**Background**
An engine plant moves four-cylinder blocks between pallets and machining cells. It needs a floor-standing six-axis robot arm with a double gripper, so that one visit takes out a finished block and sets in a raw one. The plant runs its robots in three shifts, and its own fitters repair them at its expense.

**Goals**
- Reach 2.8 m from the swing axis to the wrist centre, and serve stations all round.
- Carry 200 kg, gripper included, centred up to 300 mm beyond the tool plate.
- Turn the three main axes at 90°/s or more and the wrist axes at 120°/s or more.
- Hold a block if an air hose tears.
- After an emergency stop, let each axis be released by hand, one at a time.
- Let two fitters change any motor within a shift and find the axis's zero without measuring.

**Constraints**
- Blocks weigh 35 kg and lie sump face up. Each long side has a ledge 44 mm below that face. Two 16 mm holes lie at (110, -145) and (-110, 145) mm. Pallets don't place blocks exactly.
- Tool plate to ISO 9409-1-160-6-M10.
- Existing floor plates take eight M24 bolts at (±345, ±265) and (±265, ±345) mm.
- At most 2.5 t, moved by fork truck.
- At most 1.3 m wide across the shoulder. With the lower arm upright, the machine's rear stays within 0.9 m of the swing axis.
- IP54; 400 V and 24 V from a separate cabinet; air at 6 bar.
- 2,000 a year, at a works cost of 50,000 euros without the cabinet.
- The maker builds heavy machines from its own castings. Its foundry pours iron no thicker than 60 mm, and it can't grind gear teeth.

# The design

**1. What the load asks of each joint**
The gripper should weigh about 110 kg. With two 35 kg blocks that makes 180 of the 200 kg.
- Bend and roll: the load's centre lies 200 + 300 mm from the bend axis, so 200 × 9.81 × 0.5 = 0.98 kN m.
- Elbow, at full reach: 200 × 9.81 × 2.03 = 4.0 kN m. Arm and wrist add about 2 kN m by estimate.
- Shoulder, 85° forward: about 700 kg hangs from the elbow, load included, so 700 × 9.81 × 1.05 = 7.2 kN m before the lower arm's own weight.

**2. The elbow's motor stays at the shoulder**
A drive on the elbow is simpler, but its reducer (75 kg) and motor (28 kg) would add 103 × 9.81 × 1.05 = 1.1 kN m to the shoulder. Instead, both drives lie on the shoulder axis, one in each cheek of the frame. The left one turns a 400 mm crank, and a rod parallel to the lower arm moves the upper arm. Each reducer, adapter and motor stand in line. They end 570 mm from the middle, so the shoulder is 1,140 mm wide and needs no angle drives.

The price is a limit: the arms must stay within 65° of square. There the rod's lever is only 400 × cos 65° = 169 mm, and 6 kN m puts 36 kN into it. Its waist of about 2,290 mm² then carries 16 MPa.

**3. Weight behind the crank, springs on the lower arm**
The crank stays parallel to the upper arm, so a weight behind it helps to balance that arm in every pose. It is 920 mm wide and 162 mm thick, which keeps the rear within about 0.77 m. Since the foundry can't pour iron that thick, it is one piece of cast steel.

Balancing the lower arm by weight as well would need 5.2 kN m / (9.81 × 0.8 m) = 660 kg, which breaks the 2.5 t limit. Two spring cylinders of about 70 kg each do it. Each holds nested springs of 20 N/mm together, and pulls with 2.4 kN upright and 2.4 + 20.2 × 0.316 = 8.8 kN at 85°. On a lever of 294 mm the pair gives 5.2 kN m.

**4. Arm lengths from the reach**
The lower arm is 1,050 mm long. The upper arm is 1,520 mm long and lies 225 mm above its pivot. At the 65° limit the wrist centre stands 2,560 mm from the shoulder. The shoulder lies 240 mm ahead of the swing axis, which gives 2,800 mm.

**5. A full circle, with the cables inside**
The swing reducer is hollow, and the harness rises through a 98 mm guide tube. In the base it lies in a 2.35 m spiral that opens and shuts. A fixed stop would cost part of the circle, so the frame carries a pin that tips 22° either way when it meets a lug on the base. The axis therefore passes 180° both ways. One crossed roller bearing carries the frame. The reducer sits in a clear bore over a peeled shim, so that the two don't fight.

**6. Motors in the wrist**
Nested shafts from the rear would fill the tube that the cables need. The bend motor therefore lies lengthwise behind the wrist housing's bulkhead, partly in the tube's front end, and drives through a bevel gearbox. The turn motor sits in the tilting head. Roll and bend share their motor, motor pinion, middle wheel and pinion shaft, which saves tooling and spares.

**7. Rated torque and speed**

| Axis | Ratio | Rated / peak N m | Motor's top speed gives |
|---|---|---|---|
| Swing | 185 | 4,400 / 11,000 | 107°/s |
| Shoulder, elbow | 192.75 | 4,800 / 12,000 | 103°/s |
| Roll | 63.8 | 1,170 / 2,600 | 188°/s |
| Bend | 76.6 | 1,350 / 2,600 | 157°/s |
| Turn | 81 | 500 / 1,400 | 222°/s |

After balancing, shoulder and elbow should each hold up to about 3.7 kN m, still to be tested. The swing turns roughly 3,800 kg m² at full stretch, so its peak torque reaches speed in about 0.6 s.

**8. Holding a block**
The gripper's beam is a hollow aluminium casting with 8 mm walls, because every kilogram comes off the payload. A lockable compensation unit lets each head find its block. Two 15.7 mm pins enter the 16 mm holes. Over 364 mm, aluminium outgrows iron by 0.13 mm for 30 K, and the play takes that up.

Two 63 mm cylinders per head push jaws under the ledges. Each gives up to 1,870 N, which becomes about 750 N at the jaw's tip. A pilot-operated check valve on each cylinder traps the closing air.

**9. Iron for the structure**
Aluminium arms would be lighter, but the estimated 2,260 kg doesn't call for them and the cost aim speaks against them. Ductile iron comes from the maker's own foundry. Halfway up, the lower arm is a 256 × 241 mm box with 15 mm walls, and 12 kN m stresses it to 12 MPa. The slotted part below, where the crank passes, is weaker; its stress must be worked out before release.

**Making**
- Base, frame, arms, crank, rod and wrist housings: sand-cast ductile iron, on cores except for the rod, with at least 1.2° of draft on drafted walls and 3 mm of stock on most machined faces.
- Gear and wrist covers, motor cap: gravity die-cast aluminium, with 2 to 3° of draft.
- Gears: case-hardening steel, hobbed with 0.1 mm of flank stock, hardened, and ground outside. Housing and cover are bored together at the nominal centres, so no mesh is set.
- Rod pins, balancer pins and stub shafts: turned from quenched and tempered bar, and ground.
- Plates, brackets and links: mostly cut from plate or sheet.
- Bought: motors, reducers, bearings, seals, bevel gearbox, air swivel, cylinders and valves.

**Assembly**
1. Join frame, swing bearing and base. Fit the swing reducer from below.
2. Stand the base on an open stand. Fit centre gear, cover, guide tube and swing motor.
3. Join crank and lower arm on the bench, and lower them between the cheeks. Slide both reducers in from outside, then fit adapters and motors.
4. Build the upper arm, and hang it on its stub shafts. Add rod, counterweight and balancers, whose springs are held by jack screws.
5. Bolt on the tube, and lay the harness up the lower arm and through it.
6. Bolt on the wrist, and plug it in through the tube's hand hole, which the hose tray then shuts.
7. Close the base and the wrist, and fit swivel and gripper.

**Check against the brief**
- Reach: met, 2,800 mm at shoulder height.
- Payload: the wrist's motors hold it at rest (0.98 kN m and about 0.05 for the tilting head, against 1.17 rated at roll); the turn reducer's bearings, shoulder and elbow are to be tested. The gripper counts against the 200 kg.
- Speeds: met by the motors' top speeds, 103 against 90°/s and 157 against 120°/s. At full load, 3.7 kN m at 90°/s takes 5.8 kW from a 5.3 kW motor, so the duty cycle has to be worked out.
- Full circle: met, ±180°.
- Width: met, 1,140 of 1,300 mm. Rear: met, about 0.77 of 0.9 m.
- Mass: 2,260 kg by estimate against 2,500, to be weighed.
- Fork truck: to be tested; both sides of the base have threaded pads for removable pockets, which must still be designed.
- Floor bolts: met, eight 25 mm holes at the given places. Each foot pad lies under a pair of bolts.
- Tool plate: six M10 on 160 mm, as asked; the pilot's H7 fit isn't in the model yet.
- Supplies: met, with 400 V motors, 24 V brakes and sensors, and cylinders for 6 bar.
- Three shifts: not shown; the lives of gears, bearings and balancer springs are to be calculated.
- Torn hose, IP54 and inexact pallets: to be tested.
- Hand release: provided, with a guarded button for each axis on a feed that outlasts a stop; to be tested.
- Motor change: to be tested. Gauge holes for 8 mm pins restore each zero. A motor takes its brake along, so the arm needs a prop, which is still to be drawn. The bend motor is the slow one, as the wrist must come off.
- Cost: not costed; the parts list must be priced at 2,000 a year. Iron castings, shared motors and shared gears serve it.

Weak spots still open:
- Gears can't be released without the outside grinding, and the bend axis's last stage has little reserve in contact stress; if the duty exceeds it, the wheel must be wider.
- Changing the swing reducer means lifting the robot off the floor; the plant must be asked whether it can.
- The wrist axes have only the controller's limits, no hard stops; these must be added.
- A few cut edges on the arm housing and wrist covers must be deburred by hand.

design.py (build123d, millimetres) builds the pieces and their assembly, and ends with product, the parts list, where each made piece names the folder of its shop programs. Its other words: bodies: what moves as one, the first standing still; joins: how the copies of a body hold; joints: a tree, each at 0 in the pose drawn; stops: copies that meet at the end of a range; loops: pins that close a linkage; couples: gears, screws, belts and cables; followers: pushed along until they touch; springs: their two ends; order: each copy with the way it comes from, and how far; show: about six seconds of the product at work; stands: false if it is held, hung or bolted down; mounted: what a wall, door or bench holds; pushed: stays until it is moved on; yearly: how many are made in a year; spec: the ratings, loads, sizes and flows of such a product; turn: leaves its place by turning; drives: what moves each axis; tools: tool points with their payload; harnesses: wires and cables with their ends, holds and runs, cut to length; tolerances: datums, sizes and fits that matter, by piece. Part 1 of 6:

FILE: design.py
"""Six-axis floor robot with a parallel rod, 2.8 m reach and 200 kg, carrying a double gripper for engine blocks."""

import math
from collections import namedtuple
from functools import cache

from build123d import *


# ---------------------------------------------------------------- axes and pose
SHOULDER_AHEAD, SHOULDER_HIGH = 240, 800
LOWER_LENGTH, ELBOW_RISE, UPPER_LENGTH, FLANGE_OUT = 1050, 225, 1520, 200
CRANK_LENGTH = 400
SHOULDER_ANGLE, ELBOW_ANGLE, TURN_ANGLE = -2, 8, -21
BEND_ANGLE = 90 - ELBOW_ANGLE
LINKAGE_ANGLE, LINKAGE_LIMIT = ELBOW_ANGLE - SHOULDER_ANGLE, 65  # how far the two arms stand, and may stand, from square

# ---------------------------------------------------------------- shop sizes
DRAFT, STOCK, OVER, LEAD = 1.2, 3, 12, 0.8  # OVER: a cut clears so much above its face
CUT_BREAK, CAST_BREAK = 0.5, 1.5  # the chamfer on a cut edge that a hand meets; on one that runs along a cast face
SLIP, TIGHT, HEAVY = 0.04, 0.04, 0.08  # off a pilot; on a small pressed shaft; on a large one
GRIP, SNUG, FINE, SHIM = 0.04, 0.03, 0.01, 1  # off a bearing's seat; on its journal; either, for a small bearing; a shim pack as drawn
PLAY, GAUGE_D = 0.6, 8  # round a pilot that is shifted at assembly; the pins of the gauges that find each axis's zero
PITCH = {3: 0.5, 4: 0.7, 5: 0.8, 6: 1, 8: 1.25, 10: 1.5, 12: 1.75, 16: 2, 20: 2.5, 24: 3}
CLEAR = {3: 3.4, 4: 4.5, 5: 5.5, 6: 6.6, 8: 9, 10: 11, 12: 13.5, 16: 17.5, 20: 22}
HEAD = {3: 5.5, 4: 7, 5: 8.5, 6: 10, 8: 13, 10: 16, 12: 18, 16: 24, 20: 30}
SINK = {4: 8, 5: 10, 6: 11, 8: 15, 10: 18, 12: 20, 16: 26, 20: 33}
KEY = {3: 2.5, 4: 3, 5: 4, 6: 5, 8: 6, 10: 8, 12: 10, 16: 14, 20: 17}
DRILL_POINT, JIG_POINT, PLUG_PITCH, RUBBER_OVER = 140, 118, 1.5, 1.03

# ---------------------------------------------------------------- bearings and seals (bore, outside, width)
Ring = namedtuple("Ring", "bore outside width")
SWING_BEARING, RING_BEARING, ELBOW_BEARING = Ring(350, 540, 45), Ring(300, 380, 38), Ring(65, 100, 27)
ROD_BEARING, EYE_BEARING, PINION_BEARING = Ring(50, 90, 28), Ring(40, 62, 28), Ring(25, 52, 15)
NOSE_BEARING, TAIL_BEARING, BEND_BEARING = Ring(180, 250, 45), Ring(130, 180, 32), Ring(100, 140, 25)
NOSE_SEAL, SLEEVE_SEAL, ELBOW_SEAL, BEND_SEAL = Ring(200, 250, 12), Ring(80, 100, 10), Ring(65, 85, 8), Ring(100, 120, 10)
CENTRE_BEARING, TIP_BEARING = Ring(110, 140, 16), Ring(17, 25, 16)
PINION_RACEWAY, PINION_RIB, PINION_RIB_WIDE = 31.5, 34.7, 3  # the inner ring of an NJ205
GUIDE_SEAL, COLLAR_SEAL, CORD, CORD_GROOVE, CORD_ROOM = Ring(105, 130, 12), Ring(80, 100, 10), 3, 2.4, 4.2

# ---------------------------------------------------------------- motors
Motor = namedtuple("Motor", "side length flange corner pilot circle screw shaft reach")
MAIN_MOTOR = Motor(164, 275, 16, 216, 130, 190, 12, 32, 58)
WRIST_MOTOR = Motor(130, 260, 12, 164, 110, 145, 8, 24, 50)
TURN_MOTOR = Motor(90, 180, 10, 116, 70, 100, 6, 16, 35)

# ---------------------------------------------------------------- base and swing axis
DRUM_R, DRUM_TOP, NECK_R, NECK_TOP = 335, 272, 226, 385
FOOT_HALF, FOOT_THICK, SOLE, FLOOR_BOLT, BOTTOM_THICK = 400, 45, 7, (345, 265), 1.5
FLOOR_HOLE, FLOOR_SINK, NECK_RELIEF, NECK_BORE = 25, (48, 2), 3, 336
BOX_HALF, BOX_TOP, BOX_REAR, BOX_CEILING = 180, 228, 600, 205  # connector box
SWING_SEAT, SWING_PILOT, SWING_FLANGE, SWING_FLANGE_THICK, NECK_LIP = 240, 410, 490, 35, 355
HUB_FOOT, HUB_D, HUB_BORE = 330, 326, 220
TABLE_R, TABLE_FOOT, TABLE_TOP, CHAMBER_FLOOR, SWING_COVER_THICK = 287, 388, 480, 448, 20
SWING_MOTOR_OFFSET, SWING_MOTOR_ANGLE, CENTRE_GEAR_D, CENTRE_GEAR_FOOT, CENTRE_GEAR_TOP = 190, 35, 270, 225, 474
GUIDE_D, GUIDE_BORE, GUIDE_LENGTH, GUIDE_ROOM = 118, 98, 300, 112
PLATE_THICK, PANEL_THICK, PLATE_MIDDLE, STANDOFF = 3, 5, 115, 12
TIPPING_AHEAD, TIPPING_HIGH, TIPPING_LONG, TIPPING_HALF, TIPPING_THICK, TIPPING_ANGLE, TIPPING_PIVOT = 305, 450, 166, 32, 25, 22, 36  # the stop pin of axis 1
BASE_LUG_TOP, GUARD_THICK = 315, 8
LIFT_OUT, LIFT_SPAN, LIFT_WIDE, LIFT_MIDDLE, LIFT_HIGH, LIFT_BEVEL = 350, 240, 56, 145, 170, 9  # the pads by which the robot is lifted

# ---------------------------------------------------------------- frame and shoulder drives
CHEEK_IN, CHEEK_OUT, CHEEK_R, RECESS_D, LEDGE_IN = 172, 275, 256, 450, 145
FRAME_FRONT, ROOF_TOP, ROOF_REAR, COVER_MIDDLE, CHEEK_HOLE_HIGH = -447, 556, -205, 474, 503
ROOF_THICK, GLAND_THICK, GLAND_HOLE, SIGN_THICK = 26, 8, 32, 1.5
LINK_HALF = 130  # lower arm and crank meet their reducers here
CASE_D, CASE_FLANGE, CASE_SEAT, CASE_TOP, CARRIER_D, LINK_PILOT = 370, 440, 95, 125, 298, 120
ADAPTER_D, ADAPTER_RIM, ADAPTER_HIGH, ADAPTER_PILOT = 388, 22, 35, 304
LUG_HIGH, LUG_FACE, LUG_PIN_D, BALANCER_OUT = 300, 245, 45, 280
STRAP_AT, STRAP_HIGH, STRAP_HALF, STRAP_FOOT = (5, -112), 180, 34, 58
STOP_AT, STOP_HIGH = (98, 245), 326

# ---------------------------------------------------------------- lower arm, crank, rod, counterweight
ARM_HUB_R, ARM_HEAD_R, ARM_HEAD_HALF, ARM_FORK_HALF, ARM_WALL, ARM_BACK = 228, 90, 108, 52, 15, 88
ARM_SLOT, ARM_SLOT_TOP = (-86, 45), 390
ARM_ROWS = [(90, 124, -204), (230, 127, -196), (370, 128, -178), (510, 128, -153), (650, 126, -128), (790, 114, -106), (920, 103, -91), (1040, 101, -82)]  # height, half width, front
ARM_CLAMPS_HIGH = (430, 700)
ZERO_LUG, ZERO_LUG_OUT, ZERO_PAD_OUT = (-145, 230), 142, 212  # from the shoulder axis, with the lower arm upright
FORK_IN, FORK_OUT, CRANK_WEB, CRANK_PAD, PIN_D = 36, 66, -82, 680, 62
ROD_EYE_R, ROD_HALF, PIN_CAP_OUT, PIN_CAP_FLOOR = 66, 26, 72, 14
THRUST_D, THRUST_OUT, THRUST_GAP, THRUST_BORE = 125, 32, 0.4, ROD_BEARING.bore + SNUG + SLIP  # the rings beside the rod's eyes
WEIGHT_HALF, WEIGHT_THICK, WEIGHT_SINK, WEIGHT_PARTING = 460, 162, 52, 824
RELIEF_BELOW, RELIEF_REAR = 104, 790  # where the counterweight passes the base's lug

# ---------------------------------------------------------------- balancers, measured down from the upper eye
EYE_R, EYE_WIDE, EYE_NECK = 46, 40, 72
CAN_D, CAN_BORE, CAN_THREAD, CAN_TOP, CAN_END, END_THICK = 216, 204, 206, 93, 688, 26
PULL_D, PULL_BORE, PULL_SEAT, BAR_D, GUIDE_BUSH_LONG = 60, 42, 44, 38, 30
PISTON_TOP, PISTON_RIM, SPRING_STEP, END_FLANGE = 122, 12, 8, 5
LOCK_IN, LOCK_LONG, LOCK_GROOVE = 6.5, 10, 10
PISTON_THICK, TUBE_END, CAN_SPIGOT, LOCK_ROOT = PISTON_RIM + 2 * SPRING_STEP, CAN_END - END_FLANGE, END_THICK - END_FLANGE, CAN_D - 2 * LOCK_LONG
Spring = namedtuple("Spring", "wire outer coils free start end")
OUTER_SPRING = Spring(16, 196, 8.5, 630, PISTON_TOP + PISTON_RIM, CAN_END - END_THICK)
INNER_SPRING = Spring(12, 156, 10.5, 670, OUTER_SPRING.start + SPRING_STEP, OUTER_SPRING.end - SPRING_STEP)

# ---------------------------------------------------------------- upper arm, along its centre line from above the elbow
EAR_IN, EAR_OUT, EAR_R, STUB_D = 112, 159, 78, 70
NOSE, NOSE_R, NOSE_SINK, SPINDLE_FACE, TUBE_R, TUBE_WALL = -230, 148, 14, -257, 100, 12
JOINT_D, JOINT_THICK, JOINT_PILOT = 260, 20, 192
TRAIN_START, LID_THICK, SPINDLE_END, ROLL_PILOT, ROLL_WEB = 200, 24, 212, 88, 30
TRAY_HIGH, TRAY_HALF, TRAY_FRONT, TRAY_REAR, TRAY_THICK = 110, 110, -965, -300, 8
HATCH_AT, HATCH_SIZE, HATCH_RIM, HATCH_GAP, GASKET_THICK = -818, (104, 164), 12, 4, 6  # the hand hole under the tray
BOX_PAD = 172

# ---------------------------------------------------------------- spur trains of axes 4 and 5, along the pinion shaft
Gear = namedtuple("Gear", "module teeth shift")
MOTOR_PINION, MIDDLE_WHEEL = Gear(1.5, 14, 0.3), Gear(1.5, 139, -0.3)
SHAFT_PINION, ROLL_WHEEL, BEND_WHEEL = Gear(3, 14, 0.3), Gear(3, 90, -0.3), Gear(3, 72, -0.3)
# The teeth are hobbed with stock on their flanks, hardened, and ground thin by BACKLASH: each mesh has 0.06 of play at its bored centres, and nothing is set.
BACKLASH, FLANK_STOCK, FLANK_CLASS = 0.03, 0.1, "ISO 1328 class 5"
WHEEL_WIDE, WHEEL_DISH, END_FLOAT = 40, 18, 0.5
FIRST_CENTRES = MOTOR_PINION.module * (MOTOR_PINION.teeth + MIDDLE_WHEEL.teeth) / 2
ROLL_CENTRES = ROLL_WHEEL.module * (SHAFT_PINION.teeth + ROLL_WHEEL.teeth) / 2
BEND_CENTRES = BEND_WHEEL.module * (SHAFT_PINION.teeth + BEND_WHEEL.teeth) / 2
DRIVE_FACE, PINION_START, MIDDLE_START, FAR_BEARING, MIDDLE_BORE = -9, 6, 62, 90, 32
MIDDLE_SEAT = MIDDLE_BORE + HEAVY  # the middle wheel's fit carries the torque both ways without play; its key is only a safeguard
CASE_SPLIT, BEVEL_PILOT, BEVEL_WALL = TRAIN_START + FAR_BEARING, 100, 24
MAIN_RATIO, SWING_RATIO, SWING_INPUT_RATIO, BEVEL_RATIO, TURN_RATIO = 192.75, 74, 2.5, 1.5, 81

# ---------------------------------------------------------------- wrist, from its centre
WRIST_REAR, WRIST_GAP, WRIST_THROAT, BULKHEAD = 410, 103, 172, 312
GEAR_SIDE, CABLE_SIDE, BEND_SEAT, BEND_TRAIN_START, DRUM_OUT_R, CHEEK_OUT_R = 140, 134, 107, 114, 133, 105
TILT_HALF, TILT_R, TILT_TOP, TILT_FOOT, TILT_BORE, TRUNNION_IN, CAP_HIGH = 87, 100, 70, -172, 126, 83, 72
TILT_STEP, PANEL_WIDE, PANEL_PROUD = -146, 100, 3
SEAL_BOSS, SEAL_SEAT, WHEEL_SCREW_SINK, TRUNNION_SINK = 90, 92, 2, 14
TURN_SEAT, TURN_MOTOR_FACE, TURN_OUTPUT = -140, -85, -170
FLANGE_D, FLANGE_PILOT, FLANGE_CIRCLE = 200, 100, 160  # ISO 9409-1-160-6-M10

# ---------------------------------------------------------------- gripper, down from the tool flange
SWIVEL_HIGH, STAY_ANGLE = 46, 135
BEAM_TOP, BEAM_BOTTOM, BEAM_END_BOTTOM, BEAM_HALF, BEAM_WALL = -52, -235, -140, 103, 8
BEAM_SEAT, BEAM_WASHER, DRIVER_HOLE = -66, Ring(10.5, 25, 4), 26
HEAD_AT, HEAD_PAD, HEAD_PLATE_TOP, HEAD_PLATE_THICK = (330, 255), -148, -310, 20
CYLINDER_OUT, CYLINDER_FOOT, MOUNT_THICK, MOUNT_HALF = 202, -235, 20, 53
CYLINDER_STROKE, CYLINDER_LONG, CYLINDER_SIDE, CYLINDER_CAP, TIE_RODS, CYLINDER_BOSS = 50, 171, 75, 32, 56.5, 45  # ISO 15552, bore 63
PISTON_THREAD, PISTON_NUT, PORT_D, PORT_PITCH = 32, 8, 16.66, 1.337  # ISO 15552: M16 x 1.5 on the rod, from 37 before the face; ports G3/8
ROD_END_LONG, ROD_END_GRIP, WASHER_THICK = 40, 20, 1.6
CLAMP_GAP, CHEEK_THICK, JAW_THICK, LINK_THICK, SIDE_PLAY = 31.5, 25, 15, 6, 0.5
JAW_PIVOT, JAW_CRANK, JAW_CRANK_ANGLE, JAW_SWING, LINK_LENGTH = (178, -404), 35, -20, 80, 50
REST_HIGH, BLOCK_RAIL, BLOCK_HIGH = 18, 44, 268
LOCATING_D = 15.7  # in the block's holes of 16: the play takes up both pitches' errors and the growth of the aluminium plate

WAYS = {"+X": (1, 0, 0), "-X": (-1, 0, 0), "+Y": (0, 1, 0), "-Y": (0, -1, 0), "+Z": (0, 0, 1), "-Z": (0, 0, -1)}
SIDES = ((1, "+X"), (-1, "-X"))


def face(way, x=0, y=0, z=0):
    """The plane through a point that looks that way."""
    return Plane((x, y, z), x_dir=(0, 1, 0) if "X" in way else (1, 0, 0), z_dir=WAYS[way])


def polar(radius, angle):
    return radius * math.cos(math.radians(angle)), radius * math.sin(math.radians(angle))


def circle_of(diameter, count, start=0):
    return [polar(diameter / 2, start + 360 * k / count) for k in range(count)]


def corners(wide, high, x=0, y=0):
    return [(x + a * wide / 2, y + b * high / 2) for a, b in ((1, 1), (-1, 1), (-1, -1), (1, -1))]


# ---------------------------------------------------------------- hole patterns
CENTRE, FEET = [(0, 0)], corners(584, 584)
FLOOR_HOLES = corners(2 * FLOOR_BOLT[0], 2 * FLOOR_BOLT[1]) + corners(2 * FLOOR_BOLT[1], 2 * FLOOR_BOLT[0])
SLEW_INNER, SLEW_OUTER = circle_of(385, 24, 7.5), circle_of(505, 24, 2.5)
SWING_CASE_SCREWS, SWING_HUB_SCREWS = circle_of(460, 16, 11.25), circle_of(274, 12, 15)
CASE_SCREWS, OUTPUT_SCREWS, ADAPTER_SCREWS, OIL_PLUGS = circle_of(412, 20, 9), circle_of(250, 12, 15), circle_of(346, 8, 22.5), circle_of(268, 2, 90)
SWING_MOTOR_AT = polar(SWING_MOTOR_OFFSET, SWING_MOTOR_ANGLE)
SWING_COVER_SCREWS, SWING_COVER_DOWELS = ([polar(155, a) for a in angles] for angles in ((80, 125, 170, 205, 270, 340), (102, 305)))
BOTTOM_SCREWS = [polar(333, a) for a in (15, 165, 200, 250, 290, 340)] + [(s * x, y) for x, y in ((173, 330), (173, 555), (80, 588)) for s in (1, -1)]
SWING_PLUGS, LID_PLUGS, WRIST_PLUGS = [(-115, 20), (10, 115)], [(-62, -80), (-62, 118)], [(288, 36), (288, -36)]
LIFT_SCREWS = corners(LIFT_SPAN, 110)
CONNECTOR_SCREWS = corners(330, 196) + [(0, 98), (0, -98)]
FRAME_COVER_SCREWS, SIGN_SCREWS, GLAND_SCREWS = corners(304, 136), corners(138, 58), [(0, -40), (0, 40)]
STRAP_SCREWS = [(STRAP_AT[0] + s * STRAP_FOOT, STRAP_AT[1]) for s in (1, -1)]
SHOULDER_BUFFERS, CRANK_BUFFER, DECK_CLAMPS = [(90, -400), (-105, -400)], (-59, 215), [(118, -150), (-118, -150)]
WEIGHT_SCREWS, WEIGHT_DOWELS = corners(204, 110, 0, -65), [(102, -65), (-102, -65)]
JACK_SCREWS, JOINT_DOWEL = circle_of(140, 2, 90), circle_of(232, 1)
ELBOW_CAP_SCREWS, JOINT_SCREWS, ROLL_WHEEL_SCREWS = circle_of(122, 6), circle_of(232, 12, 15), circle_of(109, 10)
LID_SCREWS = [(x, s * z) for x, z in ((140, 58), (40, 146), (-90, 136), (-210, 110), (-350, 52)) for s in (1, -1)]
LID_DOWELS = [(100, 114), (-283, -94)]
GEAR_COVER_SCREWS = [(y, s * z) for y, z in ((-107, 62), (0, 123.5), (165, 113), (300, 56)) for s in (1, -1)]
GEAR_COVER_DOWELS = [(-123.5, 0), (235, 87)]
CABLE_COVER_SCREWS = [(y, s * z) for y, z in ((-72, 60), (70, 81), (245, 40)) for s in (1, -1)]
BEND_WHEEL_SCREWS, TRUNNION_SCREWS, BEVEL_SCREWS = circle_of(76, 10, 18), circle_of(74, 6), circle_of(118, 4, 45)
TURN_CASE_SCREWS, FLANGE_SCREWS, CAP_SCREWS = circle_of(168, 12), circle_of(76, 8), corners(104, 108)
TOOL_SCREWS, TOOL_DOWEL = circle_of(FLANGE_CIRCLE, 6, 30), circle_of(FLANGE_CIRCLE, 1)
TRAY_SCREWS, HATCH_SCREWS = [(0, -700), (0, -560), (0, -420)], [(77, -872), (-77, -872)]
FRONT_POST_AT, REAR_POST_AT, MANIFOLD_AT = (-10, -925), (64, -352), (20, -800)
FRONT_POST_SCREWS, REAR_POST_SCREWS, MANIFOLD_SCREWS = [(-38, 0), (38, 0)], [(-22, 0), (22, 0)], [(18, -30), (18, 30)]
BOX_PLATE_SCREWS, JUNCTION_AT, VALVE_BOX_AT = [(-135, 10), (-75, -10)], (110, 15), (-250, 90)
JUNCTION_SCREWS, VALVE_BOX_SCREWS = corners(316, 110), [(-40, 0), (40, 0)]
UNIT_SCREWS, HEAD_PLATE_SCREWS, HEAD_DOWELS = corners(146, 140), circle_of(150, 4, 45), circle_of(140, 2)
SPARE_HOLES = [(s * x, s * y) for x, y in ((90, -100), (125, -60), (20, -110)) for s in (1, -1)]
MOUNT_SCREWS, CYLINDER_SCREWS = corners(90, CLAMP_GAP + CHEEK_THICK), corners(TIE_RODS, TIE_RODS)
LOCATING_PINS, REST_PADS, CHEEK_BOLTS = [(110, -145), (-110, 145)], [(110, 45), (-110, -45)], (158, 175)
VALVE_AT, VALVE_SCREWS, SENSOR_BOX_AT, SENSOR_BOX_SCREWS = (190, 48), [(-70, 0), (70, 0)], (-130, 10), [(0, -28), (0, 28)]
MEASURING_AT, MEASURING_SIZE, BRAKE_AT, BRAKE_SIZE = (72, -38), (140, 84), (72, 48), (140, 56)
POWER_SOCKET_AT, SIGNAL_SOCKET_AT, TOOL_SOCKET_AT, AIR_INLET_AT, DRAIN_AT = (-75, -40), (-30, 40), (-75, 40), (-118, 40), (-118, 4)
BRACKET_THICK, BRACKET_HOLES, BLOCK_SENSOR_AT, BLOCK_SENSOR_SCREWS = 6, [(0, -286 - 20 * k) for k in range(3)], (0, -405), [(0, -10), (0, 26)]
BRACKET_SCREWS = BRACKET_HOLES[:2]
BUTTON_PITCH, BUTTON_ROW, BOARD_THICK = 22, -12, 2

# ---------------------------------------------------------------- the links' frames
FLOOR = Location()
SHOULDER = Pos(0, -SHOULDER_AHEAD, SHOULDER_HIGH)
LOWER = SHOULDER * Rot(SHOULDER_ANGLE, 0, 0)
CRANK = SHOULDER * Rot(ELBOW_ANGLE, 0, 0)
ROD = CRANK * Pos(0, CRANK_LENGTH, 0) * Rot(SHOULDER_ANGLE - ELBOW_ANGLE, 0, 0)
ELBOW = LOWER * Pos(0, 0, LOWER_LENGTH) * Rot(ELBOW_ANGLE - SHOULDER_ANGLE, 0, 0)
UPPER = ELBOW * Pos(0, 0, ELBOW_RISE)
WRIST = UPPER * Pos(0, -UPPER_LENGTH, 0)
TILT = WRIST * Rot(BEND_ANGLE - 90, 0, 0)
TOOL = TILT * Pos(0, 0, -FLANGE_OUT) * Rot(0, 0, TURN_ANGLE)
LUG = SHOULDER * Pos(0, 0, LUG_HIGH)
PULL = ELBOW.position - LUG.position
BALANCER_LEAN = math.degrees(math.atan2(-PULL.Y, PULL.Z))
BALANCERS = [Pos(ELBOW.position) * Pos(s * BALANCER_OUT, 0, 0) * Rot(BALANCER_LEAN + 180, 0, 0) for s in (1, -1)]
DRIVES = [SHOULDER * face(way, s * LINK_HALF).location * Rot(0, 0, 90 - 90 * s) for s, way in SIDES]
HEADS = [TOOL * Rot(0, 0, a) * Pos(*HEAD_AT) for a in (0, 180)]
CLAMPS = [head * Rot(0, 0, a) for head in HEADS for a in (0, 180)]
JAW_OPEN = (JAW_SWING, JAW_SWING, 0, 0)  # the first head is empty, the second holds the block


# ================================================================ sketches and features
def rounded(points):
    """A polygon; a third number rounds that corner."""
    edges, ends = [], []
    for before, here, after in zip([points[-1], *points], points, [*points[1:], points[0]]):
        c = Vector(*here[:2])
        a, b = (Vector(*before[:2]) - c).normalized(), (Vector(*after[:2]) - c).normalized()
        r, half = here[2] if len(here) > 2 else 0, math.acos(max(-1, a.dot(b))) / 2
        ends.append((c + a * (r / math.tan(half)), c + (a + b).normalized() * (r / math.sin(half) - r), c + b * (r / math.tan(half))) if r else (c, None, c))
    for (start, middle, end), following in zip(ends, [*ends[1:], ends[0]]):
        if middle is not None:
            edges.append(Edge.make_three_point_arc(start, middle, end))
        if (following[0] - end).length > 1e-6:
            edges.append(Edge.make_line(end, following[0]))
    sketch = Face(Wire(edges))
    return sketch if sketch.normal_at().Z > 0 else rounded(points[::-1])


def belt(circles):
    """The outline of a belt laid anticlockwise round circles (x, y, radius); a negative radius lies outside it."""
    runs, edges = [], []
    for (x0, y0, r0), (x1, y1, r1) in zip(circles, [*circles[1:], circles[0]]):
        runs.append(math.degrees(math.atan2(y1 - y0, x1 - x0) - math.acos((r0 - r1) / math.hypot(x1 - x0, y1 - y0))))
    for k, (x, y, r) in enumerate(circles):
        sweep = (runs[k] - runs[k - 1]) % 360 - 360 * (r < 0)
        arc = [Vector(x, y) + Vector(*polar(r, runs[k - 1] + sweep * f)) for f in (0, 0.5, 1)]
        x1, y1, r1 = circles[(k + 1) % len(circles)]
        edges += [Edge.make_three_point_arc(*arc), Edge.make_line(arc[2], Vector(x1, y1) + Vector(*polar(r1, runs[k])))]
    return Face(Wire(edges))


def inset(circles, by):
    return [(x, y, r - by) for x, y, r in circles]


def oblong(wide, high, radius=0, x=0, y=0):
    return rounded([(*corner, radius) for corner in corners(wide, high, x, y)])


def disc(diameter, x=0, y=0):
    return Face(Wire.make_circle(diameter / 2, Plane((x, y, 0))))


def hexagon(across):
    return rounded(circle_of(across / math.cos(math.radians(30)), 6))


def spun(points, plane=Plane.XY):
    """A section (radius, height) revolved about the plane's normal."""
    return plane.location * Solid.revolve(Plane.XZ * rounded(points), 360, Axis.Z)


def rod(plane, diameter, length):
    return Solid.make_cylinder(diameter / 2, length, plane)


def block(x0, x1, y0, y1, z0, z1, radius=0):
    box = Solid.make_box(abs(x1 - x0), abs(y1 - y0), abs(z1 - z0), Plane((min(x0, x1), min(y0, y1), min(z0, z1))))
    return box.fillet(radius, box.edges()) if radius else box


def drafted(plane, sketch, up, down=0, edge=0, draft=DRAFT):
    """A sketch on the parting plane, drawn up and down with draft, its far edges rounded."""
    halves = []
    for way, length in ((1, up), (-1, down)):
        if length:
            half = Solid.extrude_taper(sketch, (0, 0, length), draft)
            if edge:
                half = half.fillet(edge, half.faces().sort_by(Axis.Z)[-1].edges())
            halves.append(half if way > 0 else half.mirror(Plane.XY))
    return plane.location * (halves[0].fuse(halves[1]) if up and down else halves[0])


def note(piece, kind, **sizes):
    """Enters a machined feature in the piece's feature list, from which its programs are written."""
    piece.features = [*getattr(piece, "features", []), dict(kind=kind, **sizes)]


def finished(piece):
    solid = piece.part
    solid.features = getattr(piece, "features", [])
    return solid


def seat(piece, name, plane, *steps, lead=LEAD, over=OVER):
    """Round steps (diameter, depth) milled into a face, with lead-in chamfers; a third size leaves a spigot standing."""
    cuts, mouth, above = [], 0, 0
    for diameter, depth, *spigot in steps:
        r, c, above = diameter / 2, lead * (depth - mouth > 2 and (mouth < 3 or above - diameter > 30)), diameter
        if spigot:
            s = spigot[0] / 2
            wall = [(s - c, over), (s - c, -mouth), (s, -mouth - c)] if c else [(s, over)]
            cuts.append(spun([*wall, (s, -depth), (r, -depth), (r, over)], plane))
        else:
            wall = [(r, -mouth - c), (r + c, -mouth), (r + c, over)] if c else [(r, over)]
            cuts.append(spun([(0, over), (0, -depth), (r, -depth), *wall], plane))
        note(piece, "seat", name=name, plane=plane, d=diameter, depth=depth, mouth=mouth, spigot=spigot[0] if spigot else 0, lead=c, over=over)
        mouth = mouth if spigot else depth
    add(cuts[0].fuse(*cuts[1:]) if cuts[1:] else cuts, mode=Mode.SUBTRACT)


def pad(piece, name, plane, wide, high):
    """A raised face that is milled flat."""
    extrude(plane * oblong(wide, high), OVER, mode=Mode.SUBTRACT)
    note(piece, "pad", name=name, plane=plane, wide=wide, high=high)


def land(piece, name, plane, circles, wide):
    """A joint face so wide along a belt outline, milled flat."""
    extrude(plane * belt(inset(circles, -1.5)), OVER, mode=Mode.SUBTRACT)
    note(piece, "land", name=name, plane=plane, circles=circles, wide=wide)


def holes(piece, plane, points, diameter, depth, blind=False, tap=0, ream=False, sink=None, over=0, spare=2, jig=False, lead=0):
    """Drilled holes. tap: the pitch of a thread of that diameter; sink: (diameter, depth) of a counterbore; over: metal above the plane;
    spare: how much deeper the drill goes than the reamer, which in a jig goes as deep; lead: the countersink at the mouth."""
    r, core = diameter / 2, (diameter - tap - 0.2 * ream) / 2
    drilled = depth + blind * (3 * tap + spare * (ream and not jig))
    mouth = [(sink[0] / 2, over), (sink[0] / 2, -sink[1]), (r, -sink[1])] if sink else [(r + lead, 0), (r, -lead)] if lead else [(r, over)]
    section = [(0, over), *mouth, (r, -depth)]
    if drilled > depth:
        section += [(core, -depth), (core, -drilled)]
    tool = spun([*section, (0, -drilled - blind * core / math.tan(math.radians((JIG_POINT if jig else DRILL_POINT) / 2)))])
    add([plane.location * Pos(*point) * tool for point in points], mode=Mode.SUBTRACT)
    note(piece, "holes", plane=plane, points=points, d=diameter, depth=depth, drilled=drilled, blind=blind, tap=tap, ream=ream, sink=sink, over=over, lead=lead)


def tapped(piece, plane, points, size, depth, blind=True, **more):
    holes(piece, plane, points, size, depth, blind, tap=PITCH[size], **more)


def passing(piece, plane, points, size, depth, sunk=None, **more):
    """Clearance holes for screws of that size; sunk: the depth of their counterbores."""
    holes(piece, plane, points, CLEAR[size], depth, sink=None if sunk is None else (SINK[size], sunk), **more)


def doweled(piece, plane, points, diameter, depth=12, **more):
    holes(piece, plane, points, diameter, depth, blind=True, ream=True, **more)


def spot_faces(piece, plane, points, diameter, depth):
    """Holes with a flat floor."""
    add([plane.location * Pos(*point) * rod(face("-Z"), diameter, depth) for point in points], mode=Mode.SUBTRACT)
    note(piece, "spot_faces", plane=plane, points=points, d=diameter, depth=depth)


def break_edges(piece, plane, size=CUT_BREAK, bores=()):
    """A milled chamfer round each face that lies in the plane, or round its holes of those bores."""
    flats = [f for f in piece.faces().filter_by(plane) if abs(plane.to_local_coords(f.center()).Z) < 0.01 and f.normal_at().dot(plane.z_dir) > 0]
    outlines = [w for f in flats for w in f.inner_wires() if round(w.length / math.pi, 2) in bores] if bores else [f.outer_wire() for f in flats]
    chamfer([edge for outline in outlines for edge in outline.edges()], size)
    note(piece, "edges", plane=plane, outlines=outlines, size=size, inside=bool(bores))


def break_plate_edges(piece, thickness, *bores):
    for plane in (face("-Z"), face("+Z", z=thickness)):
        break_edges(piece, plane)
        if bores:
            break_edges(piece, plane, bores=bores)


def break_step(piece, plane, length):
    """A milled chamfer on a step that runs along the plane's x axis and falls toward its y axis."""
    section = Plane(plane.origin, plane.y_dir, plane.x_dir) * rounded([(0, -CAST_BREAK), (0, 1), (-CAST_BREAK - 1, 1)])
    extrude(section, length / 2, both=True, mode=Mode.SUBTRACT)
    note(piece, "step", plane=plane, length=length, size=CAST_BREAK)


def dowel_slot(plane, at, diameter, depth):
    """A slot along x, in which a dowel only clocks the piece"""
    extrude(plane * belt([(at[0] + side * 2, at[1], (diameter + SNUG) / 2) for side in (1, -1)]), -depth, mode=Mode.SUBTRACT)


def zero_hole(piece, plane, over=2):
    """One of the two holes, either side of a joint, that the pins of its gauge enter only when the axis stands at zero"""
    doweled(piece, plane, CENTRE, GAUGE_D, 10, over=over, jig=True)


def radial(radius, angle, z):
    """The plane that looks out from an upright round face."""
    return Plane((*polar(radius, angle), z), x_dir=(0, 0, -1), z_dir=(*polar(1, angle), 0))


def bearing_seat(piece, plane, size, depth, *facing):
    """The blind seat of a small bearing, whose floor bears only on the outer ring."""
    seat(piece, "pinion bearing seat", plane, *facing, (size.outside - FINE, depth), (round(0.8 * size.outside), depth + 2))


def stepped(steps, start, way, edge):
    """The line (radius, height) along turned steps (diameter, length), with a chamfer on each free corner; way is 1 outside and -1 inside."""
    line, z = [], start
    for k, (d, length) in enumerate(steps):
        r, c = d / 2, []
        for j in (k - 1, k + 1):
            rise = way * (d - steps[j][0]) / 2 if 0 <= j < len(steps) else edge + 1
            c.append(edge if (way > 0 or d > 10) and rise > edge + 0.45 else 0)
        line += [(r - way * c[0], z), (r, z + c[0])] if c[0] else [(r, z)]
        z += length
        line += [(r, z - c[1]), (r - way * c[1], z)] if c[1] else [(r, z)]
    return line


def turned(piece, outside, inside=None, start=0, edge=LEAD):
    """A turned body along z from its steps (diameter, length); inside may be one bore."""
    length = sum(step[1] for step in outside)
    inside = inside if isinstance(inside, list) else [(inside or 0, length)]
    outer, inner = stepped(outside, start, 1, edge), stepped(inside, start, -1, edge)
    revolve(Plane.XZ * rounded(outer + inner[::-1]), Axis.Z)
    note(piece, "turned", outer=outer, inner=inner)


def thread(piece, diameter, pitch, start, end, male=True, relief=0, root=0):
    """A turned thread from its free end; a relief groove, down to the diameter root, follows it before a shoulder."""
    root = root or diameter - 1.5 * pitch
    if relief:
        z = sorted((end, end + math.copysign(relief, end - start)))
        add(spun(corners(diameter - root, relief, diameter / 2, sum(z) / 2)), mode=Mode.SUBTRACT)
    note(piece, "thread", d=diameter, pitch=pitch, start=start, end=end, male=male, relief=relief, root=root)


def blend(piece, diameter, z, radius):
    """A turned fillet where a neck rises from its shoulder."""
    r = diameter / 2
    add(spun([(r - 1, z - 1), (r + radius + 1, z - 1), (r + radius + 1, z), (r, z, radius), (r, z + radius + 1), (r - 1, z + radius + 1)]))
    note(piece, "blend", radius=radius)


def spigot(piece, plane, diameter, flange, thick, neck, high=5):
    """A turned flange: its spigot, its face, and its back down to the neck's diameter, where a chamfer runs out into the cast blend."""
    r, rim = diameter / 2, flange / 2 + 1
    line = [(r - LEAD, high), (r, high - LEAD), (r, 0), (rim - 1 - CAST_BREAK, 0), (rim, -1 - CAST_BREAK)]
    add(spun([(0, high + OVER), (0, high), *line, (rim, high + OVER)], plane), mode=Mode.SUBTRACT)
    run_out = [(neck / 2, -thick - CAST_BREAK), (neck / 2 + CAST_BREAK - 4, -thick - 4)]
    add(spun([(neck / 2, -thick), *run_out, (rim, -thick - 4), (rim, -thick)], plane), mode=Mode.SUBTRACT)
    note(piece, "spigot", plane=plane.offset(high), line=[(a, b - high) for a, b in line], flange=flange, back=thick + high, neck=neck, run_out=[(a, b - high) for a, b in run_out])


def tip_diameter(gear):
    return gear.module * (gear.teeth + 2 + 2 * gear.shift)


def teeth(piece, gear, start, width):
    """Involute gaps cut into a blank, with a tooth on +x."""
    m, z, shift = gear
    pressure = math.radians(20)
    base, root, tip = m * z / 2 * math.cos(pressure), m * (z / 2 - 1.25 + shift), tip_diameter(gear) / 2 + 0.2

    def flank(r, side):
        roll = math.acos(base / max(r, base))
        half = (m * (math.pi / 2 + 2 * shift * math.tan(pressure)) - BACKLASH) / (m * z) + math.tan(pressure) - pressure - math.tan(roll) + roll
        return Vector(*polar(r, 180 / z + side * (180 / z - math.degrees(half))), start)

    low, edges = max(base, root), []
    for side in (1, -1):
        for span in ((0, 0.12, 0.3), (0.3, 0.65, 1)) if z < 40 else ((0, 0.5, 1),):
            edges.append(Edge.make_three_point_arc(*[flank(low + (tip - low) * f, side) for f in span]))
        if low > root:
            edges.append(Edge.make_line(flank(root, side), flank(low, side)))
    edges += [Edge.make_three_point_arc(flank(r, 1), flank(r, 0), flank(r, -1)) for r in (root, tip)]
    gap = Solid.extrude(Face(Wire(edges)), (0, 0, width))
    with PolarLocations(0, z):
        add(gap, mode=Mode.SUBTRACT)
    note(piece, "teeth", gear=gear, start=start, width=width)


def plate(piece, sketch, thickness, cutouts=()):
    """A flat blank on z = 0."""
    blank = sketch.cut(*cutouts).faces()[0] if cutouts else sketch
    extrude(blank, thickness, dir=(0, 0, 1))
    note(piece, "plate", blank=blank, thickness=thickness)


def folded(piece, line, width, thickness, cutouts):
    """A strip along y, folded square along its middle line (x, z) with an inner radius of one thickness; cutouts: (x, y, z, diameter) through level flanges."""
    ways = [(Vector(*b) - Vector(*a)).normalized() for a, b in zip(line, line[1:])]
    skins = []
    for side in (1, -1):
        skin = []
        for k, point in enumerate(line):
            near = ways[max(k - 1, 0):k + 1]
            p = Vector(*point) + sum((Vector(-w.Y, w.X) for w in near), Vector()) * (side * thickness / 2)
            skin.append((p.X, p.Y, 0 if len(near) < 2 else thickness * (1 if side * near[0].cross(near[1]).Z > 0 else 2)))
        skins += skin[::side]
    extrude(Plane.XZ * rounded(skins), width / 2, both=True)
    add([rod(face("+Z", x, y, z - thickness), d, 2 * thickness) for x, y, z, d in cutouts], mode=Mode.SUBTRACT)
    note(piece, "folded", line=line, width=width, thickness=thickness, cutouts=cutouts)


def shifted(points, to):
    return [(x + to[0], y + to[1]) for x, y in points]


def motor_screws(motor):
    return circle_of(motor.circle, 4, 45)


# ================================================================ base
CONNECTOR_FACE = face("+Y", 0, BOX_REAR, PLATE_MIDDLE)
BASE_CLAMP_FACE, EARTH_FACE = face("-Z", 0, 400, BOX_CEILING), face("-Z", -120, 400, BOX_CEILING)
EARTH_COLLAR, LIFT_FACES = 8, [face(way, side * LIFT_OUT, 0, LIFT_MIDDLE) for side, way in SIDES]
LIFT_CAST, LIFT_STEP = LIFT_OUT + 2.5 * STOCK, LIFT_MIDDLE - LIFT_HIGH / 2 - 2
LIFT_STEP_OUT = LIFT_CAST - (LIFT_STEP - SOLE) * math.tan(math.radians(DRAFT))
BATTERY_SIZE, BATTERY_SCREWS, BATTERY_FACE = (56, 110, 34), [(0, -46), (0, 46)], face("-Z", 110, 430, BOX_CEILING)


@cache
def base_skin():
    with BuildPart() as skin:
        sole = face("+Z", z=SOLE)
        add(spun([(0, SOLE), (DRUM_R + 8, SOLE), (DRUM_R, DRUM_TOP, 16), (NECK_R + 2, DRUM_TOP + 22, 14), (NECK_R, NECK_TOP + 8), (0, NECK_TOP + 8)]))
        add(drafted(sole, oblong(2 * FOOT_HALF, 2 * FOOT_HALF, 150), FOOT_THICK - SOLE, edge=8, draft=3))
        add(drafted(sole, oblong(2 * BOX_HALF + 10, 400, 12, 0, BOX_REAR - 192), BOX_TOP - SOLE, edge=5))
        add([spun([(0, SOLE), (85, SOLE), (84.5, CAST_BREAK), (80, -STOCK), (0, -STOCK)], face("+Z", *at)) for at in FEET])
        add(drafted(face("+Z", 0, TIPPING_AHEAD + 14, BOX_TOP - 2), oblong(44, 52, 6), BASE_LUG_TOP - BOX_TOP + 2, edge=3))  # the lug that the stop pin meets
        for _, y in circle_of(LIFT_SPAN, 2, 90):  # the pads' bevels reach deeper than their stock, so milling leaves no square edge
            pads = oblong(2 * LIFT_CAST, LIFT_WIDE + 4, 0, 0, y)
            add(drafted(sole, pads.chamfer_2d(LIFT_BEVEL, LIFT_BEVEL, pads.vertices()), LIFT_MIDDLE + LIFT_HIGH / 2 - SOLE, edge=8))
    return skin.part


@cache
def base_room():
    with BuildPart() as room:
        r, seat_z, lip_z = SWING_PILOT / 2 - STOCK, SWING_SEAT - STOCK, NECK_LIP - STOCK
        add(spun([(0, -20), (DRUM_R - 16, -20), (DRUM_R - 24, DRUM_TOP - 22, 20), (262, DRUM_TOP - 16, 8), (250, seat_z), (r, seat_z), (r, SWING_SEAT + 22), (r + 4, SWING_SEAT + 26), (r + 4, lip_z, 3), (184, lip_z), (181, NECK_LIP + 2), (NECK_BORE / 2, NECK_LIP + 2), (NECK_BORE / 2, NECK_TOP + 20), (0, NECK_TOP + 20)]))
        add(block(-BOX_HALF + 18, BOX_HALF - 18, 200, BOX_REAR - 24, -20, BOX_CEILING, 12))
        extrude(CONNECTOR_FACE * oblong(300, 170, 10), -30)
        extrude(CONNECTOR_FACE * oblong(2 * BOX_HALF + 14, 2 * PLATE_MIDDLE + 2), 30)
    return room.part


def make_base():
    with BuildPart() as base:
        add(base_skin())
        add(base_room(), mode=Mode.SUBTRACT)
        for k, at in enumerate(FEET):
            seat(base, "foot", face("-Z", *at), (172, 0), *[(45, 12)] * (k % 2))  # two take locating sleeves
        seat(base, "swing reducer seat", face("-Z", z=SWING_SEAT + SHIM), (510, 0), (SWING_PILOT + 2 * PLAY, 25))  # the reducer is centred by the frame's hub alone
        seat(base, "screw face", face("-Z", z=NECK_LIP), (404, 0))
        seat(base, "swing bearing seat", face("+Z", z=NECK_TOP + 5), (460, 0), (460, 5, SWING_BEARING.bore - SLIP))
        seat(base, "outer ring relief", face("+Z", z=NECK_TOP), (470, NECK_RELIEF, 436), lead=0)
        holes(base, face("+Z", z=FOOT_THICK), FLOOR_HOLES, FLOOR_HOLE, FOOT_THICK, sink=FLOOR_SINK)  # for M24 floor bolts
        passing(base, face("+Z", z=NECK_TOP), SLEW_INNER, 12, NECK_TOP - NECK_LIP)
        tapped(base, face("-Z", z=SWING_SEAT + SHIM), SWING_CASE_SCREWS, 12, 24)
        tapped(base, CONNECTOR_FACE, CONNECTOR_SCREWS, 6, 12)
        tapped(base, BASE_CLAMP_FACE, CENTRE, 8, 14)
        tapped(base, BATTERY_FACE, BATTERY_SCREWS, 6, 12)
        tapped(base, EARTH_FACE, CENTRE, 6, 12)
        tapped(base, face("-Z", z=SOLE), flipped(BOTTOM_SCREWS), 5, 11)
        for plane in LIFT_FACES:  # a fork pocket is screwed to each side for transport, and comes off once the robot is bolted down
            pad(base, "lifting pads", plane, LIFT_SPAN + LIFT_WIDE + 8, LIFT_HIGH + 4)
            tapped(base, plane, LIFT_SCREWS, 20, 36, lead=LEAD)
        for side, _ in SIDES:
            break_step(base, Plane((side * LIFT_STEP_OUT, 0, LIFT_STEP), (0, side, 0), (side, 0, 0)), LIFT_SPAN + LIFT_WIDE + 8)
        for plane in (face("-Z", z=SOLE), face("+Z", z=NECK_TOP - NECK_RELIEF)):
            break_edges(base, plane, CAST_BREAK)
        for plane in (face("-Z"), face("+Z", z=FOOT_THICK), face("+Z", z=FOOT_THICK - FLOOR_SINK[1])):
            break_edges(base, plane, bores=[FLOOR_HOLE, FLOOR_SINK[0]])
        zero_hole(base, radial(NECK_R, 90, NECK_TOP - 15))
    return finished(base)


def make_bottom_cover():
    with BuildPart() as cover:  # laid on sealant
        outline = [(0, 0, 345), (215, 312, -33), (172, 587, 10), (-172, 587, 10), (-215, 312, -33)]
        plate(cover, belt(outline), BOTTOM_THICK, [disc(178, *at) for at in FEET] + [disc(CLEAR[5], *at) for at in BOTTOM_SCREWS])
    return finished(cover)


def board_holes(size):
    return corners(size[0] - 10, size[1] - 10)


BUTTONS = [(BUTTON_PITCH * (k - 2.5), BUTTON_ROW) for k in range(6)]
BUTTON_HOLES = [(BRAKE_AT[0] + x, BRAKE_AT[1] - y) for x, y in BUTTONS]
GUARD_AT = (BRAKE_AT[0], BRAKE_AT[1] - BUTTON_ROW)
GUARD_SCREWS = shifted(circle_of(148, 2), GUARD_AT)
BOARD_POSTS = shifted(board_holes(MEASURING_SIZE), MEASURING_AT) + shifted(board_holes(BRAKE_SIZE), BRAKE_AT)
POWER_SOCKET_SCREWS, BULKHEADS = corners(110, 32), [SIGNAL_SOCKET_AT, TOOL_SOCKET_AT, AIR_INLET_AT, DRAIN_AT]


def make_connector_plate():
    with BuildPart() as panel:  # laid on non-setting sealant
        cutouts = [disc(CLEAR[6], *at) for at in CONNECTOR_SCREWS] + [oblong(92, 36, 3, *POWER_SOCKET_AT)] + [disc(20.2, *at) for at in BULKHEADS]
        plate(panel, oblong(350, 216, 8), PANEL_THICK, cutouts + [disc(13, *at) for at in BUTTON_HOLES])
        tapped(panel, face("+Z", z=PANEL_THICK), BOARD_POSTS, 3, PANEL_THICK, blind=False)
        tapped(panel, face("+Z", z=PANEL_THICK), shifted(POWER_SOCKET_SCREWS, POWER_SOCKET_AT), 4, PANEL_THICK, blind=False)
        tapped(panel, face("+Z", z=PANEL_THICK), GUARD_SCREWS, 5, PANEL_THICK, blind=False)
        break_plate_edges(panel, PANEL_THICK)
    return finished(panel)


def make_button_guard():
    with BuildPart() as guard:  # each brake release button lies at the foot of a well that only a fingertip enters
        plate(guard, oblong(162, 32, 5, *GUARD_AT), GUARD_THICK)
        holes(guard, face("+Z", z=GUARD_THICK), BUTTON_HOLES, 18, GUARD_THICK)
        passing(guard, face("+Z", z=GUARD_THICK), GUARD_SCREWS, 5, GUARD_THICK)
    return finished(guard)


def bare_board(size):
    with BuildPart() as board:
        plate(board, oblong(*size), BOARD_THICK, [disc(3.2, *at) for at in board_holes(size)])
    return finished(board)


def make_measuring_board():
    return bare_board(MEASURING_SIZE)


def make_brake_board():
    return bare_board(BRAKE_SIZE)


# ================================================================ frame
FRAME_COVER_FACE = face("-Y", 0, FRAME_FRONT, COVER_MIDDLE)
SWING_TOP = NECK_TOP + SWING_BEARING.width
DECK = TABLE_TOP + SWING_COVER_THICK
COVER_LAND = [(0, 0, 168), (184, 8, -15), (*SWING_MOTOR_AT, 84)]
TIPPING_FACE = face("-Y", 0, -TIPPING_AHEAD, TIPPING_HIGH)


def cheek_face(side, way, out, high=0):
    return face(way, side * out, -SHOULDER_AHEAD, SHOULDER_HIGH + high)


def gland_face(side, way):
    return cheek_face(side, way, CHEEK_OUT, CHEEK_HOLE_HIGH - SHOULDER_HIGH)

@cache
def frame_skin():
    with BuildPart() as skin:
        axis = (-SHOULDER_AHEAD, SHOULDER_HIGH, CHEEK_R)
        add(drafted(Plane.YZ, belt([axis, (-734, 500, -300), (-404, 412, 30), (-14, 412, 30)]), CHEEK_OUT, CHEEK_OUT, edge=10))
        for side, way in SIDES:
            # the lower front corners are bevelled
            bevel = Plane((side * CHEEK_OUT, -452, 620), z_dir=(side * 0.85, -0.46, -0.26))
            extrude(bevel * oblong(900, 900), 120, mode=Mode.SUBTRACT)
        lug = [(-SHOULDER_AHEAD, SHOULDER_HIGH + LUG_HIGH, 50), (-SHOULDER_AHEAD - 70, 990, 30), (-SHOULDER_AHEAD + 70, 990, 30)]
        add(drafted(Plane.YZ, belt(lug), LUG_FACE + STOCK, LUG_FACE + STOCK, edge=6))
        y, z = ZERO_LUG[0] - SHOULDER_AHEAD, ZERO_LUG[1] + SHOULDER_HIGH
        add(drafted(Plane.YZ, belt([(y, z, 26), (y, z - 70, 26), (y + 65, z - 25, 26)]), ZERO_PAD_OUT, ZERO_PAD_OUT, edge=8))
        add(spun([(0, TABLE_FOOT + 2), (TABLE_R, TABLE_FOOT + 2, 6), (TABLE_R, TABLE_TOP - 1), (0, TABLE_TOP - 1)]))
        extrude(face("+Z", z=TABLE_TOP - 1) * belt(COVER_LAND), STOCK + 1)
        add(rod(face("+Z", z=HUB_FOOT - STOCK), HUB_D, 80))
        extrude(FRAME_COVER_FACE * oblong(330, 160, 8), -28)
        for side, way in SIDES:
            floor = cheek_face(side, way, LINK_HALF + CASE_SEAT + STOCK)
            add(spun([(0, 0), (RECESS_D / 2 - 1, 0), (RECESS_D / 2 + 1, 60), (0, 60)], floor), mode=Mode.SUBTRACT)
    return skin.part


@cache
def frame_room():
    with BuildPart() as room:
        gap = rounded([(-560, 750), (-330, 750, 20), (-330, ROOF_TOP), (ROOF_REAR, ROOF_TOP, 6), (ROOF_REAR, TABLE_TOP - 1), (60, TABLE_TOP - 1), (60, 1180), (-560, 1180)])
        extrude(Plane.YZ * gap, CHEEK_IN, both=True)
        extrude(face("+Z", z=TABLE_TOP - 1) * belt(COVER_LAND), STOCK + 1, mode=Mode.SUBTRACT)
        extrude(face("+Z", z=402) * rounded([(250, -130), (-250, -130), (-250, -335, 20), (-215, -400, 10), (215, -400, 10), (250, -335, 20)]).cut(disc(576)), 82)
        add(block(-LEDGE_IN, LEDGE_IN, -560, -300, ROOF_TOP, 800))
        add(block(-190, 190, -330, -150, 1062, 1180))
        add(block(-250, 250, -290, -168, 470, ROOF_TOP - 16, 10))
        add(block(-150, 150, -345, -270, 470.5, ROOF_TOP - 16.5, 10))
        add(block(-180, 180, -412.5, -296, 406, ROOF_TOP - ROOF_THICK, 12))
        add(rod(TIPPING_FACE.reverse(), 40, 22), mode=Mode.SUBTRACT)
        # the stop pin hangs through a slot, on whose ends it lies when it is tipped
        lean = math.radians(TIPPING_ANGLE)
        flank = [((TIPPING_HALF + below * math.sin(lean)) / math.cos(lean), -below) for below in (28, 75)]
        extrude(TIPPING_FACE.offset(-4) * rounded(flank + [(-x, y) for x, y in flank[::-1]]), TIPPING_THICK + 8)
        extrude(FRAME_COVER_FACE * oblong(280, 112, 12), 40, both=True)
        add(spun([(HUB_D / 2, 300), (HUB_D / 2, SWING_TOP + 4, 6), (224, SWING_TOP + 4), (230, SWING_TOP - STOCK), (267, SWING_TOP - STOCK), (267, 300)]))
        add(spun([(0, 300), (HUB_BORE / 2 - STOCK, 300), (HUB_BORE / 2 - STOCK, CHAMBER_FLOOR), (141, CHAMBER_FLOOR, 4), (141, 500), (0, 500)]))
        extrude(face("+Z", z=CHAMBER_FLOOR - 6) * belt([(*SWING_MOTOR_AT, 58), (*polar(90, SWING_MOTOR_ANGLE), 66)]), 60)
        for side, way in SIDES:
            r = CASE_D / 2
            add(spun([(0, 0), (r + 1, 0), (r + 1, 101), (r - STOCK, 105), (r - STOCK, 135), (0, 135)], cheek_face(side, way, 100)))
            pocket = rounded([(-300, 463, 14), (-8, 463, 14), (-8, 700), (-300, 700)]).cut(disc(490, -SHOULDER_AHEAD, SHOULDER_HIGH))
            extrude(Plane.YZ.offset(side * 171) * pocket, 81, dir=(side, 0, 0))
            extrude(gland_face(side, way) * oblong(46, 50, 12), -30)
            hollow = rounded([(-405, 480, 10), (-280, 480, 10), (-280, 660), (-432, 660)]).cut(disc(480, -SHOULDER_AHEAD, SHOULDER_HIGH))
            extrude(Plane.YZ.offset(side * 165) * hollow, 62, dir=(side, 0, 0))
    return room.part


def make_frame():
    with BuildPart() as frame:
        add(frame_skin())
        add(frame_room(), mode=Mode.SUBTRACT)
        seat(frame, "hub face", face("-Z", z=HUB_FOOT), (HUB_D + 4, 0), (HUB_BORE, 8))
        seat(frame, "swing bearing seat", face("-Z", z=TABLE_FOOT + 2), (SWING_BEARING.outside + SLIP, SWING_TOP - TABLE_FOOT - 2, 400), lead=0)
        land(frame, "cover face", face("+Z", z=TABLE_TOP), COVER_LAND, 56)
        for side, way in SIDES:
            floor = CHEEK_OUT - LINK_HALF - CASE_SEAT
            seat(frame, "reducer seat", cheek_face(side, way, CHEEK_OUT - floor), (CASE_FLANGE + 2, 0), (CASE_D, 24))
            seat(frame, "balancer pin seat", cheek_face(side, way, LUG_FACE, LUG_HIGH), (70, 0), (LUG_PIN_D, 56))
            tapped(frame, cheek_face(side, way, CHEEK_OUT - floor), CASE_SCREWS, 12, 24)
            tapped(frame, gland_face(side, way), GLAND_SCREWS, 6, 14)
        tapped(frame, face("-Z", z=HUB_FOOT), SWING_HUB_SCREWS, 16, 32)
        tapped(frame, face("-Z", z=SWING_TOP), SLEW_OUTER, 12, 22)
        tapped(frame, face("+Z", z=TABLE_TOP), SWING_COVER_SCREWS, 8, 16)
        tapped(frame, FRAME_COVER_FACE, FRAME_COVER_SCREWS, 6, 12)
        tapped(frame, face("+Z", z=ROOF_TOP), SHOULDER_BUFFERS, 12, 16)
        tapped(frame, face("+Z", z=TABLE_TOP - 1), [CRANK_BUFFER], 10, 18)
        tapped(frame, face("+Z", z=TABLE_TOP - 1), DECK_CLAMPS, 8, 14)
        tapped(frame, face("+Z", z=TABLE_TOP - 1), [STOP_AT], 20, 27)
        tapped(frame, TIPPING_FACE, CENTRE, 20, 30)
        doweled(frame, face("+Z", z=TABLE_TOP), SWING_COVER_DOWELS, 8, jig=True)
        zero_hole(frame, radial(TABLE_R, 90, TABLE_TOP - 35))
        holes(frame, cheek_face(1, "+X", ZERO_PAD_OUT), [ZERO_LUG], GAUGE_D, ZERO_PAD_OUT - CHEEK_IN, ream=True)
    return finished(frame)


def make_stop_post():
    with BuildPart() as post:  # its buffer keeps the lower arm off the swing motor
        turned(post, [(20, 23), (44, STOP_HIGH)], start=-23)
        thread(post, 20, PITCH[20], -23, -4, relief=4)
        tapped(post, face("+Z", z=STOP_HIGH), CENTRE, 10, 18)
        holes(post, face("+Y", 0, 22, STOP_HIGH - 50), CENTRE, 10, 44)  # for a tommy bar
    return finished(post)


def make_stop_pin():
    with BuildPart() as pin:  # the base's lug tips it, so that axis 1 passes 180 degrees either way before it is stopped
        right = [(18, -TIPPING_LONG, 6), (TIPPING_HALF, -80, 60), (TIPPING_HALF, TIPPING_HALF, 30)]
        plate(pin, rounded(right + [(-x, y, r) for x, y, r in right[::-1]]), TIPPING_THICK, [disc(TIPPING_PIVOT)])
    return finished(pin)


STOP_SLEEVE_STEPS = [(TIPPING_PIVOT - 0.5, TIPPING_THICK + 1), (50, 8)]


def make_stop_sleeve():
    with BuildPart() as sleeve:
        turned(sleeve, STOP_SLEEVE_STEPS, 20.5)
    return finished(sleeve)


def make_gland_plate():
    with BuildPart() as gland:
        plate(gland, oblong(70, 100, 6), GLAND_THICK, [disc(GLAND_HOLE)] + [disc(CLEAR[6], *at) for at in GLAND_SCREWS])
    return finished(gland)


def make_warning_plate():
    with BuildPart() as sign:
        plate(sign, oblong(150, 70, 3), SIGN_THICK, [disc(CLEAR[3], *at) for at in SIGN_SCREWS])
    return finished(sign)


def make_frame_cover():
    with BuildPart() as cover:
        plate(cover, oblong(326, 156, 6), PLATE_THICK, [disc(CLEAR[6], *at) for at in FRAME_COVER_SCREWS])
        tapped(cover, face("+Z", z=PLATE_THICK), SIGN_SCREWS, 3, PLATE_THICK, blind=False)
        break_plate_edges(cover, PLATE_THICK)
    return finished(cover)
